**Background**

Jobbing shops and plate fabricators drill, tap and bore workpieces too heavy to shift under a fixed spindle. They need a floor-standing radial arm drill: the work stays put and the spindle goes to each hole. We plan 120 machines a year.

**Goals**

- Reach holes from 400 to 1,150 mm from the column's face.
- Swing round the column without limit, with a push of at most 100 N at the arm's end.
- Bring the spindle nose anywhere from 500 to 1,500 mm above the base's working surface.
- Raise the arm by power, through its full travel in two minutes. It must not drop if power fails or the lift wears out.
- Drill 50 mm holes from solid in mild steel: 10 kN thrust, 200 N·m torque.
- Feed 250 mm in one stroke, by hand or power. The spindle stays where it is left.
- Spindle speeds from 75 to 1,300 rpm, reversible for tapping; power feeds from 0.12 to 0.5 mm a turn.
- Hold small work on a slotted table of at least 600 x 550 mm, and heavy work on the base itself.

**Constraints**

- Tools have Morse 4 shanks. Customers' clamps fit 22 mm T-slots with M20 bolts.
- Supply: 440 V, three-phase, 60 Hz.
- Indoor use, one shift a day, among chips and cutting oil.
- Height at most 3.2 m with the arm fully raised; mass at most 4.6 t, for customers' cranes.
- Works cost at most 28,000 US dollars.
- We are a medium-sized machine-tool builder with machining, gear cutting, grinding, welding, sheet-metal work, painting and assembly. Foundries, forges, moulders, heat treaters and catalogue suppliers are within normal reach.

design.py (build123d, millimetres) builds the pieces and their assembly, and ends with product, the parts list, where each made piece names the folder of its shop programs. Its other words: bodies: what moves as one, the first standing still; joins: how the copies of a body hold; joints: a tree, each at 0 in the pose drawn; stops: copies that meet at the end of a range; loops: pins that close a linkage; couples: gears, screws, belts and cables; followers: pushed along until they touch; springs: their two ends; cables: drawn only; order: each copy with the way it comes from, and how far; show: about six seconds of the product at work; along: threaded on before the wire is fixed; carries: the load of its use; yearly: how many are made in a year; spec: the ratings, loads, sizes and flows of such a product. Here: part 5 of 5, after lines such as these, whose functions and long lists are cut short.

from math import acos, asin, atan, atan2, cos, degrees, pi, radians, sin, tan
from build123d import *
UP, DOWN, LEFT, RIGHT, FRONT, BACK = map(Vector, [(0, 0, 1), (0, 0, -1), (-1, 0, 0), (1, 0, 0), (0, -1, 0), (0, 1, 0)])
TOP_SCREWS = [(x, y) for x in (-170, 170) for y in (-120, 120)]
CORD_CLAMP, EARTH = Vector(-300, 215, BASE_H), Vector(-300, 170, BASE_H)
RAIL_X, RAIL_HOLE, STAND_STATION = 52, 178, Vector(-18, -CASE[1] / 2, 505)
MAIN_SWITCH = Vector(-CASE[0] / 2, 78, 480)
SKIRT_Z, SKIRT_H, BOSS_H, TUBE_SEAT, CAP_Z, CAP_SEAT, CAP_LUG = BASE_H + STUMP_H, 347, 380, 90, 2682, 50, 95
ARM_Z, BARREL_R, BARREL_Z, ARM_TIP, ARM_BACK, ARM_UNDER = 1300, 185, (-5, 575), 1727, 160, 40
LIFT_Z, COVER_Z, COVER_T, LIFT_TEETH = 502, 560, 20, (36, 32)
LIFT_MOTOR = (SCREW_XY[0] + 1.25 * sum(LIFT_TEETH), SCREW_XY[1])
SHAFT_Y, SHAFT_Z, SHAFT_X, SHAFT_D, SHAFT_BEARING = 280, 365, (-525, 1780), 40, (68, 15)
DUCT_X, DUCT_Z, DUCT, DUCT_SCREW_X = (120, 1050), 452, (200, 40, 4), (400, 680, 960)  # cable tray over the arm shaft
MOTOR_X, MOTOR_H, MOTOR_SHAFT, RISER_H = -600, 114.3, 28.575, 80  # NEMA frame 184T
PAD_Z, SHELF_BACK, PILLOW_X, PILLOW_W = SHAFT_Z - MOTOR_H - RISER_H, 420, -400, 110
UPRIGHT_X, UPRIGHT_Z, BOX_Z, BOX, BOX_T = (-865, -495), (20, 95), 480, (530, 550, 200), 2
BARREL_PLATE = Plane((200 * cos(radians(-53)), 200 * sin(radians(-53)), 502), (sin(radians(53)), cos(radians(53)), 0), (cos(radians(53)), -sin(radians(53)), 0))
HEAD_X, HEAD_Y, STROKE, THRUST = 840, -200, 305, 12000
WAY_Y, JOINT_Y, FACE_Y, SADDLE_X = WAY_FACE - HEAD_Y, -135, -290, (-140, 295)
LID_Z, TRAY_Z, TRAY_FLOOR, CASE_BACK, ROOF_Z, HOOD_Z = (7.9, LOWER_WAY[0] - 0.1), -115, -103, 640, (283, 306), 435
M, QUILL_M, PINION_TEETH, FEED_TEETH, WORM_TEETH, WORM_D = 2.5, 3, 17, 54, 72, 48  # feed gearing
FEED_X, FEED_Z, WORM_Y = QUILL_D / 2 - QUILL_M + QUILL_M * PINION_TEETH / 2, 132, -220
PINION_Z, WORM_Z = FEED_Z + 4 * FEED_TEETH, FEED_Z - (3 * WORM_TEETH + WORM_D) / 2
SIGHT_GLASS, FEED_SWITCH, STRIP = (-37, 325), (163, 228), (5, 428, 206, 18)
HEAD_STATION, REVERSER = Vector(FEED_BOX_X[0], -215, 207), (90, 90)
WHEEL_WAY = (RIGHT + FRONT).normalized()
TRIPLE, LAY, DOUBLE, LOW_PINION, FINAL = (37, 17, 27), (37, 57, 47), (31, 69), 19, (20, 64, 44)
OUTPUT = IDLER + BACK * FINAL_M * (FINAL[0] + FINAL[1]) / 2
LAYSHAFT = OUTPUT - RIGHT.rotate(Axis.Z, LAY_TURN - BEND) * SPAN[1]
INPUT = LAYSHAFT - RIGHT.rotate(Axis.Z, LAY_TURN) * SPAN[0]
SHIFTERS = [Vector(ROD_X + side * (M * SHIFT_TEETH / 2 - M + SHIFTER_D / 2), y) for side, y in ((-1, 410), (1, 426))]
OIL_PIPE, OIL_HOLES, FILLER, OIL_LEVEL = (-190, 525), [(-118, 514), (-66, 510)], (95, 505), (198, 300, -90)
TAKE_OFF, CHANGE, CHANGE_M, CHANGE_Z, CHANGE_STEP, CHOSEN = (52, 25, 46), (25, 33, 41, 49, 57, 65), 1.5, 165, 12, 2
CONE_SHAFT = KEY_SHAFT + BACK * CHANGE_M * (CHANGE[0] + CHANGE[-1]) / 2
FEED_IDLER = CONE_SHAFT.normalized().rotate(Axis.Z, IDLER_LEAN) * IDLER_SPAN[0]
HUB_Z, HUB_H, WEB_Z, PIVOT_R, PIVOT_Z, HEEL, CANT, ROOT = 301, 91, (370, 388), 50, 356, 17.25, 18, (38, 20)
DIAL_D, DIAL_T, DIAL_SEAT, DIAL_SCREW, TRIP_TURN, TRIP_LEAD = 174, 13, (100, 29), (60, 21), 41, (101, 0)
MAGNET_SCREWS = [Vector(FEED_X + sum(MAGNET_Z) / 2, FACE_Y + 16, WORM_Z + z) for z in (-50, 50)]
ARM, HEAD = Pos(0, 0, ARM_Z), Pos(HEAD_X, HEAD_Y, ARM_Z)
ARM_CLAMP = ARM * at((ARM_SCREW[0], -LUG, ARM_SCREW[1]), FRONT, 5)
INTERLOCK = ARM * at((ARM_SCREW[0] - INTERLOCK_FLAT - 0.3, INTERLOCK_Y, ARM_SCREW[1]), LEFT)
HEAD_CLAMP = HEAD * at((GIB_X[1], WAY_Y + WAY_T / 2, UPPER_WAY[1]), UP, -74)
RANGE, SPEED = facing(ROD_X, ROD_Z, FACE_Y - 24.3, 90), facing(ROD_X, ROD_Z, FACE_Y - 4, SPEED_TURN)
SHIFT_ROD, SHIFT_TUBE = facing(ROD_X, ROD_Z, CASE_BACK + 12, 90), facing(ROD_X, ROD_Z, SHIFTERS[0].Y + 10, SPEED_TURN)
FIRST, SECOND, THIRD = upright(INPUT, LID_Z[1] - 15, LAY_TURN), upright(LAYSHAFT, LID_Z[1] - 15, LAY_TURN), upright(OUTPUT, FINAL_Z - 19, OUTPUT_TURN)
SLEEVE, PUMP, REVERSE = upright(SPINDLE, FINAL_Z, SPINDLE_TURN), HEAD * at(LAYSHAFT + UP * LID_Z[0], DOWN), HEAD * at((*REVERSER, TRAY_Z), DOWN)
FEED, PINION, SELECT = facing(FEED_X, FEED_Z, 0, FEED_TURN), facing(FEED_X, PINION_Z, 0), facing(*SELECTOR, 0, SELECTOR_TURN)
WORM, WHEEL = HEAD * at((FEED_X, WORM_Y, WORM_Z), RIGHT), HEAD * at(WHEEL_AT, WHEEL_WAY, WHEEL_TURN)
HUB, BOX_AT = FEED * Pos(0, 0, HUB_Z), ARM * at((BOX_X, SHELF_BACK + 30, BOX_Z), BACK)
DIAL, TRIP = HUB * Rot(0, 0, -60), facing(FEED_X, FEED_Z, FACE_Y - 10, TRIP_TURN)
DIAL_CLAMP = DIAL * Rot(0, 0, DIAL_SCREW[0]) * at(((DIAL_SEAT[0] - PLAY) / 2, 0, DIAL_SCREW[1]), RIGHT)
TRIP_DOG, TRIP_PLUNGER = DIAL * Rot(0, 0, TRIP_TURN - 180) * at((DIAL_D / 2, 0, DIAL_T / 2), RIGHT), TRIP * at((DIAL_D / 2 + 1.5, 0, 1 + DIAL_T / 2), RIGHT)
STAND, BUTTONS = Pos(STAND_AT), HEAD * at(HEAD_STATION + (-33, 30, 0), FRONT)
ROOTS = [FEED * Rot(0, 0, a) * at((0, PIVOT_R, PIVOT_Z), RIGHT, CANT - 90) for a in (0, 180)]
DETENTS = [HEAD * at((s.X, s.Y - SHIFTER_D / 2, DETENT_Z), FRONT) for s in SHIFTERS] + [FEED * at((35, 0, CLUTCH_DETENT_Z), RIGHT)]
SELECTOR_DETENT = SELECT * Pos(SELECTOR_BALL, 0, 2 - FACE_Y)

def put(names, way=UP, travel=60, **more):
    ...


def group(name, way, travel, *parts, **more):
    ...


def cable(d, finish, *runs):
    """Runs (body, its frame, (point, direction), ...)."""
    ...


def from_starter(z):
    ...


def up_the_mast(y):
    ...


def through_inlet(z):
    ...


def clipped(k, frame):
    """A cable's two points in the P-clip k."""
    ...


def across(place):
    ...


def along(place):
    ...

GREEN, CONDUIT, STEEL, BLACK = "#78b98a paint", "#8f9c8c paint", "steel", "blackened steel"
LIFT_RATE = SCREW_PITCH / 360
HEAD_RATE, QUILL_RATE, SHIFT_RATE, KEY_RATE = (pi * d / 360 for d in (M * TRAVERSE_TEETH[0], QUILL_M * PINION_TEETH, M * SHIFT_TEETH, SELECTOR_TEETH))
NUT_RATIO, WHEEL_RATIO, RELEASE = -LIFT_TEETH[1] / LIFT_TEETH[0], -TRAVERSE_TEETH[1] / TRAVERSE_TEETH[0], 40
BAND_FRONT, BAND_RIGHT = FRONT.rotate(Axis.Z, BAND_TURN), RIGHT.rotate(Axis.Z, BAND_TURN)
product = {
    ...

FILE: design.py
    "springs": [{"copy": copy, "from": [base, (place * Pos(0, 0, top)).position], "to": [f"{name} detent", (place * Pos(0, 0, foot)).position]} for copy, base, name, place, foot, top in [
        ("Detent spring-1", "head", "speed", DETENTS[0], 7.45, 20), ("Detent spring-2", "head", "range", DETENTS[1], 7.45, 20),
        ("Detent spring-3", "feed", "clutch", DETENTS[2], 7.45, 20), ("Selector spring-1", "selector", "selector", SELECTOR_DETENT, 2.85, 12)]],

    "cables": [
        cable(20, "black rubber", ("frame", Pos(), ((-326, 900, 10), FRONT), ((-326, 490, 192), FRONT), *((CORD_CLAMP + (-26, y, 12), FRONT) for y in (20, -20))),
              ("frame", STAND, ((50, 105, 38), LEFT), ((-10, 100, 150), UP), ((-10, 90, 400), UP), (MAIN_SWITCH + DOWN * 20, LEFT))),  # supply
        cable(20, "black rubber", ("frame", STAND, (MAIN_SWITCH + UP * 20, RIGHT), ((15, 40, 420), DOWN), ((15, 10, 130), DOWN), ((75, 0, 45), RIGHT)), ("frame", Pos(), *up_the_mast(40))),
        cable(5, "green and yellow plastic", ("frame", Pos(), ((-345, 165, 205), RIGHT), (EARTH + UP * 6, DOWN))),  # earth wires
        cable(5, "green and yellow plastic", ("lift", BOX_AT, ((-180, 0, BOX_T + 3), BACK), ((-190, 80, 100), BACK), ((-200, 0, BOX[2] - 6), BACK))),
        cable(10, "black rubber", ("frame", STAND, (STAND_STATION, BACK), ((-18, -60, 300), DOWN), ((30, -60, 50), RIGHT)), ("frame", Pos(), *up_the_mast(-40))),
        cable(20, CONDUIT, ("lift", ARM, *from_starter(200), ((30, 260, 500), RIGHT), *clipped(1, ARM), ((205, 222, 540), UP)),
              ("swing", Pos(0, 0, CAP_Z), ((180, 190, -60), UP), ((0, 185, 90), FRONT), ((0, 48, 90), FRONT))),
        cable(20, CONDUIT, ("lift", ARM, *from_starter(-200), ((-350, 490, 240), FRONT), ((-440, 410, 225), LEFT + FRONT * 0.4), ((-640, 300, 215), LEFT), ((MOTOR_X - 150, 150, PAD_Z + RISER_H / 2), FRONT),
                          ((-775, 112, 260), UP), ((-785, 140, SHAFT_Z - 55), UP))),

        cable(14, "black rubber", ("lift", ARM, *from_starter(-120), ((0, 340, 180), RIGHT), *through_inlet(117), ((235, 105, 110), RIGHT), ((*LIFT_MOTOR, LIFT_Z - 330), UP))),
        cable(6, "black rubber", ("lift", ARM, ((INTERLOCK * Pos(0, 0, 55)).position - UP * ARM_Z, LEFT), ((-300, 30, 240), BACK), ((-190, 200, 230), BACK + RIGHT), ((100, 270, 150), RIGHT),
                                  *through_inlet(127), ((225, 110, 127), RIGHT), ((LIFT_MOTOR[0] - 20, LIFT_MOTOR[1], LIFT_Z - 330), UP))),  # the lift runs only with the arm unclamped
        cable(20, CONDUIT, ("lift", ARM, *from_starter(120), ((30, 370, 500), RIGHT), *clipped(2, ARM), ((DUCT_X[1] - 190, 306, DUCT_Z + 16), RIGHT)),  # its loop rolls in the tray
              ("head", HEAD, ((-40, 420, 640), LEFT + FRONT), ((-136, 160, 680), FRONT), *clipped(3, HEAD), ((-180, 80, 505), LEFT + FRONT * 0.3), ((-195, -10, 490), FRONT), ((-190, -140, 420), DOWN), (HEAD_STATION + (-25, 15, 90), DOWN))),
        *[cable(6, "black rubber", ("head", HEAD, (HEAD_STATION, RIGHT), (HEAD_STATION + RIGHT * 18, RIGHT), ((-125, -255, 215), RIGHT), *route)) for route in (
            [((-70, -258, 130), DOWN), ((MAGNET_SCREWS[0].X, WORM_Y - 20, WORM_Z + 32), DOWN)],
            [((20, -262, 235), RIGHT), ((125, -256, 208), RIGHT), *(((HEAD.inverse() * TRIP * Pos(*TRIP_LEAD, z)).position, FRONT) for z in (-30, 0))],
            [((0, -245, 262), RIGHT), ((FEED_SWITCH[0], FACE_Y + 38, FEED_SWITCH[1]), FRONT)])],
        cable(8, "black rubber", ("head", HEAD, (HEAD_STATION + (-25, 30, 0), BACK), ((-222, 20, 60), DOWN), ((-200, REVERSER[1], TRAY_Z - 12), RIGHT), ((REVERSER[0] - 28, REVERSER[1], TRAY_Z - 14), RIGHT))),
        *[cable(6, "copper", ("head", HEAD, (LAYSHAFT + (0, 0, LID_Z[0] - 50), DOWN), *route)) for route in (  # oil pipes: from the sump, to the bevels, past the sight glass to the feed gears
            [(LAYSHAFT + (-50, 10, TRAY_FLOOR + 4), DOWN)],
            [((-140, OIL_PIPE[1], -52), LEFT), ((*OIL_PIPE, -10), UP), ((*OIL_PIPE, 400), UP), ((INPUT.X, INPUT.Y + 30, 417), RIGHT)],
            [((-60, 440, -45), FRONT), ((-70, 100, -35), FRONT), ((-60, -150, -35), FRONT), ((-58, -168, 60), UP), ((-30, -185, 260), UP), ((SIGHT_GLASS[0], FACE_Y + 14, SIGHT_GLASS[1]), FRONT)])]],
    "order": [
        put("Base"), put("T nut M12:1..4, T nut M20:1..4", RIGHT, 1300), put("Work plate"), put("Plate screw:1..4"), put("Cord clamp"), put("Earth washer"), put("Clamp screw, Earth stud"),
        *group("table", UP, 100, put("Table pedestal"), put("Table top", UP, 400),
               *[put(f"Screw M12x45:{k}", path=[DOWN * 130, RIGHT * -x / 2, FRONT * 450]) for k, (x, _) in enumerate(TOP_SCREWS, 1)]),
        put("Table bolt:1..4", UP, 100),
        put("Stump"), put("Bolt M20x100:2..4 6..8", UP, 110), put("Bolt M20x100:1", path=[UP * 105, RIGHT * 150]), put("Bolt M20x100:5", path=[UP * 105, LEFT * 150]),
        put("Clamp band", UP, 120), put("Band screw", BAND_RIGHT), put("Column clamp screw", BAND_FRONT, 130), put("Key 8x14", BAND_RIGHT), put("Column clamp lever", BAND_FRONT), put("Lever handle", BAND_RIGHT),
        *group("stand", UP, 60, put("Stand case"), put("Stand leg:1..4", DOWN, 600), put("Stand bar", FRONT), put("Stand lid"), put("Stand rail:1 2", DOWN),
               put("Lift station, Lift button:1 2", FRONT), put("Screw M5x35:1 2", FRONT), put("Main switch, Main switch handle", LEFT), put("Switch screw:1 2", LEFT, 100)),
        put("Stand bolt:1..4"),
        *group("mast", UP, 300, put("Mast"), put("Foot bearing inner, Foot bearing outer", DOWN, 260)),
        put("Skirt", UP, 2200), put("Hole plug:1..6"), put("Column", UP, 2200), put("Screw guard"),
        *group("arm", UP, 1500, put("Arm"), put("Column key", UP, 130), put("Key screw:1 2", BACK), put("Lower way, Upper way", FRONT), put("Traverse rack", FRONT),
               put("Way screw:1..8, Rack screw:1 2", BACK, 260), put("Dowel 10x50:1..4", BACK, 260), put("Stop screw", FRONT), put("Bolt M20x100:9 10, Arm clamp screw", FRONT, 130),
               put("Key 8x14:2", across(ARM_CLAMP), 20), put("Arm clamp lever", FRONT), put("Ball knob", across(ARM_CLAMP)), put("Interlock switch, Interlock plunger", LEFT),
               group("lift gear", UP, 420, put("Lift motor, Lift motor shaft"), put("Lift pinion", UP, 100), put("End washer"), put("End screw"),
                     group("lift nut", UP, 160, put("Lift nut"), put("Nut pin:1 2", DOWN), put("Safety nut", DOWN)),
                     put("Thrust bearing shaft washer, Thrust bearing housing washer"), put("Lift cover"), put("Nut circlip"), put("Screw M8x35:1..3")),
               put("Screw M12x45:5..8"), put("Barrel plate", BARREL_PLATE.z_dir), put("Plate stud:1 2", BARREL_PLATE.z_dir), put("Arm plate", FRONT, 100), put("Plate stud:3 4", FRONT, 100)),
        *group("lift screw", UP, 1400, put("Lift screw"), put("Screw nut", UP, 200)),
        put("Top bearing inner, Top bearing outer"), put("Slip ring stator, Slip ring rotor"), put("Cap", UP, 150), put("Cap screw", FRONT), put("Screw nut:2"), put("Screw pin", BACK, 90), put("Hole plug:7..12"),
        put("Motor shelf", BACK, 200), put("Shelf screw:1..4", BACK, 420), put("Dowel 10x50:5 6", BACK, 420), put("Shelf plate, Hole plug:19..21", FRONT), put("Plate stud:5 6", FRONT),
        *group("motor", UP, 60, put("Motor riser"), put("Main motor, Main motor shaft"), put("Motor bolt:1 3", path=[UP * 20.5, FRONT * 120]),
               put("Motor bolt:2 4", path=[UP * 20.5, BACK * 120]), put("Coupling", RIGHT, 80)),
        put("Riser screw:1..4", path=[UP * 34, LEFT * 400]),
        *group("pedestal", UP, 60, put("Bearing pedestal"), put("Shaft bearing inner, Shaft bearing outer", RIGHT), put("Bearing cap", RIGHT), put("Screw M6x20:1..3", RIGHT)),
        put("Screw M12x45:9 10", UP, 320),
        put("Upright:1 2", BACK), put("Upright screw:1..4", BACK), put("Starter box", BACK), put("Cable gland:1..4", RIGHT), put("Cable gland:5", BACK), put("Starter panel", BACK, 220), put("Screw M6x12:1..4", BACK, 220),
        *group("door", BACK, 60, put("Starter door"), put("Door seal, Door stud", FRONT)), put("Door screw:1 2", LEFT), put("Door screw:3 4", RIGHT),
        *group("head", RIGHT, 1200, put("Saddle"), put("Dowel 8x30:3 4", FRONT), put("Cord clamp:4", BACK), put("Clamp screw:4", BACK),
               group("quill", DOWN, 700, put("Spindle"), put("Quill thrust shaft washer, Quill thrust housing washer", UP, 400), put("Quill", UP, 400), put("Ball oiler", FRONT),
                     put("Quill bearing inner, Quill bearing outer"), put("Spindle nut")),
               put("Counterweight", DOWN, 420), put("Quill pinion", FRONT, 260), put("Pinion washer", BACK), put("Pinion screw", BACK), put("Key 12x22", RIGHT), put("Feed gear", FRONT),
               put("Upper gib:1 2, Roller stud:1 2, Roller:1 2", BACK), put("Roller nut:1 2", FRONT, 240), put("Gib screw:1..4", BACK, 100),
               put("Head clamp screw"), put("Key 5x14", across(HEAD_CLAMP), 12), put("Head clamp lever"), put("Ball knob:2", across(HEAD_CLAMP)),
               group("gear case", DOWN, 480, put("Tray lid"), put("Dowel 8x50:1..4, Hole plug:17 18"), put("Lower gib"), put("Screw M8x40:1..3", DOWN),
                     group("gear train", UP, 160, put("Layshaft"), put("Key 8x45", across(SECOND)), *[put(f"Lay gear {z}", DOWN, 180) for z in LAY[::-1]],
                           group("input", INPUT - LAYSHAFT, 150, put("Input shaft"), put("Key 8x100", across(FIRST)), put("Triple gear", UP, 280), put("Collar", UP, 100)),
                           group("output", OUTPUT - LAYSHAFT, 150, put("Output shaft"), put("Key 8x100:2", across(THIRD)), put("Double gear", UP, 240), put("Collar:2", UP, 100)),
                           group("double fork", SHIFTERS[1] - OUTPUT, 100, put("Shift rack:2"), put("Double fork", UP, 160)),
                           group("triple fork", SHIFTERS[0] - INPUT, 100, put("Shift rack"), put("Triple fork", UP, 160)),
                           put("Box bearing inner:1 3 5, Box bearing outer:1 3 5", DOWN, 160), put("Box bearing inner:2 4 6, Box bearing outer:2 4 6")),
                     put("Speed box", UP, 340), put("Dowel 8x30:1 2, Hole plug:13..16, Filler plug"), put("Detent:1 2, Detent spring:1 2, Detent ball:1 2", FRONT),
                     put("Key 8x22", across(FIRST), 20), put("Driven bevel"), put("Oil pump, Oil pump shaft", DOWN), put("Pump screw:1 2", DOWN),
                     put("Key 8x28", across(THIRD), 20), put("Output gear", DOWN), put("Box bearing inner:7, Box bearing outer:7", DOWN),
                     group("idler", DOWN, 140, put("Idler gear"), put("Box bearing inner:9, Box bearing outer:9", DOWN), put("Box bearing inner:8, Box bearing outer:8", DOWN),
                           put("Idler pin", UP, 160), put("Idler washer", DOWN)),
                     put("Sleeve bearing inner:2, Sleeve bearing outer:2", DOWN), put("Feed idler", DOWN), put("Idler stud", DOWN),
                     group("sleeve", DOWN, 140, put("Drive sleeve"), put("Key 12x28", across(SLEEVE)), put("Spindle gear", DOWN), put("Sleeve bearing inner, Sleeve bearing outer", DOWN)),
                     put("Gear tray", DOWN, 140), put("Case screw:5..8, Drain plug:1..4", DOWN, 180), put("Level window", RIGHT),
                     group("shift rods", FRONT, 800, put("Shift rod"), put("Key 5x14:2", across(SHIFT_ROD)), put("Rod pinion", BACK, 240),
                           group("shift tube", FRONT, 780, put("Shift tube"), put("Key 5x14:4", across(SHIFT_TUBE)), put("Tube pinion", BACK), put("Tube collar", FRONT, 80))),
                     put("Rod collar", BACK),
                     group("hood", UP, 140, put("Bevel hood"), put("Driving bevel", path=[LEFT * 32, DOWN * 140]), put("Bevel bearing inner, Bevel bearing outer", RIGHT),
                           put("Bearing cap:2", RIGHT), put("Screw M6x20:4..6", RIGHT)),
                     put("Screw M8x150:1..4", UP, 160)),
               put("Case screw:1..4", DOWN, 180), put("Cone shaft gear", path=[(CONE_SHAFT - FEED_IDLER).normalized() * 6, FRONT * 120]),
               group("cone shaft", UP, 0, put("Cone shaft"), put("Key 5x70", BACK), path=[UP * 170, FRONT * 120]),
               *[put(f"Change gear {z}", path=[UP * (90 - k * CHANGE_STEP), FRONT * 120]) for k, z in enumerate(CHANGE[::-1])], put("Gear ring", path=[UP * 20, FRONT * 120]),
               group("key shaft", FRONT, 80, put("Key shaft"), put("Key shaft bracket", UP, 220), put("Key shaft collar", UP, 120), put("Key rod", UP, 80), put("Sliding key", FRONT),
                     *[put(f"Change gear {z}:2", UP, 160) for z in CHANGE], put("Gear ring:2", UP, 90), path=[FRONT * 45, UP * 30, FRONT * 100]),
               put("Bracket screw:1 2", FRONT, 100), put("Joint gasket", FRONT, 240),
               group("feed box", FRONT, 260, put("Feed box"), put("Selector shaft", BACK, 200),
                     group("power clutch", BACK, 160, put("Clutch magnet, Clutch rotor"), put("Small worm wheel", LEFT)), put("Magnet screw:1 2", BACK, 160),
                     group("worm", RIGHT, 320, put("Worm"), put("Key 5x14:6", UP)), put("Worm bush", RIGHT, 160),
                     group("feed shaft", BACK, 280, put("Feed shaft"), put("Key 12x22:2", across(FEED)), put("Feed gear:2", BACK, 100), put("Worm wheel", FRONT, 200),
                           put("Wheel circlip", FRONT, 170), put("Key 12x63", across(FEED)), put("Feed clutch", FRONT, 170), lead=pi * WORM_TEETH * WORM_D, at=FEED.position),
                     put("Oil plug:1..3, Sight glass, Speed plate, Feed plate, Speed dial, Feed selector", FRONT), put("Plate stud:9..16", FRONT),
                     put("Key 5x14:7", across(SELECT), 20), put("Selector lever", FRONT), put("Selector detent, Selector ball, Selector spring", FRONT),
                     put("Head station, Start button, Stop button", LEFT), put("Screw M5x80:1 2", LEFT, 100)),
               put("Screw M8x170:1..4", FRONT, 190), put("Pinion washer:2", BACK, 200), put("Pinion screw:2", BACK, 210), put("Feed switch, Switch lever", FRONT),
               put("Front cover", FRONT), put("Screw M8x170:5..8", FRONT, 190), put("Strip plate", FRONT), put("Plate stud:7 8", FRONT),
               put("Pointer, Trip switch, Trip plunger", FRONT), put("Pointer screw, Trip screw:1 2", FRONT), put("Key 8x14:3", across(FEED)),
               group("hub", FRONT, 100, put("Lever hub"), put("Depth dial", BACK), put("Dial screw", along(DIAL_CLAMP)), put("Trip dog", along(TRIP_DOG))),
               put("Pinion washer:3", FRONT), put("Pinion screw:3", FRONT), put("Detent:3, Detent spring:3, Detent ball:3", along(DETENTS[2]), 40),
               *[step for k, root in enumerate(ROOTS, 1) for step in (put(f"Lever root:{k}", across(root * Rot(0, 0, -CANT))), put(f"Lever pin:{k}", along(root), 80),
                                                                      put(f"Feed lever:{k}", across(root)), put(f"Ball knob:{5 + k}", across(root)))],
               put("Key 5x14:5", across(SPEED), 20), put("Speed lever", FRONT), put("Key 5x14:3", across(RANGE), 20), put("Range lever", FRONT), put("Ball knob:3", across(SPEED)), put("Ball knob:4", across(RANGE)),
               put("Reversing switch, Reversing shaft", DOWN), put("Screw M6x12:5 6", DOWN), put("Reversing lever", DOWN), put("End washer:2", DOWN), put("End screw:2", DOWN),
               put("Ball knob:5", across(REVERSE * Rot(0, 0, 55))),
               put("Chuck", DOWN, 120)),
        *group("traverse", FRONT, 480, put("Traverse block"), put("Traverse pinion", WHEEL_WAY, 140), put("Traverse sleeve", WHEEL_WAY, 180), put("Traverse gear", BACK, 80), put("Gear stud", BACK, 150)),
        put("Screw M8x110:1..4", FRONT, 420), put("Key 8x28:2", UP, 20), put("Feed wheel", RIGHT, 100), put("Key 6x28", across(WHEEL), 20), put("Traverse wheel", WHEEL_WAY, 100), put("Wheel handle", WHEEL_WAY),
        put("Stop screw:2", FRONT), put("Arm shaft", RIGHT, 2400),
        *group("tip bracket", RIGHT, 80, put("Tip bracket"), put("Shaft bearing inner:2, Shaft bearing outer:2", LEFT, 80)), put("Screw M10x35:1..3", RIGHT),
        put("Cable tray"), put("Tray screw:1..3", path=[BACK * 24, UP * 60]), put("Cord clamp:2 3"), put("Clamp screw:2 3")],
    "show": [
        {"move": {"column clamp": RELEASE, "arm clamp": RELEASE, "head clamp": RELEASE}, "seconds": 0.5},
        {"move": {"swing": -25, "lift motor": -120 / LIFT_RATE / NUT_RATIO, "traverse wheel": 300 / HEAD_RATE / WHEEL_RATIO}, "seconds": 1.2},
        {"move": {"swing": 5, "traverse wheel": 120 / HEAD_RATE / WHEEL_RATIO}, "seconds": 1},
        {"move": {"column clamp": 0, "arm clamp": 0, "head clamp": 0}, "seconds": 0.5},
        {"move": {"drive": -7200, "feed": -280 / QUILL_RATE}, "seconds": 2, "steady": True},
        {"move": {"drive": -10800, "feed": 0}, "seconds": 1, "steady": True}],
    "carries": [{"on": ["Table top-1"], "newtons": THRUST}],
    "spec": {"volts": 440, "watts": 4500, "size": [None, None, 2850],
             "work": [{"drive": "feed", "by": "hand", "out": "quill", "travel": STROKE},
                      {"drive": "lift motor", "by": "motor", "out": "lift", "travel": 1000, "rated": 70000},
                      {"drive": "traverse wheel", "by": "hand", "out": "head", "travel": 940}],
             "loads": [{"on": "Spindle-1", "newtons": THRUST, "way": UP}, {"joint": "drive", "newton_metres": 20},
                       {"joint": "feed", "newton_metres": THRUST * QUILL_M * PINION_TEETH / 2000}]},
}
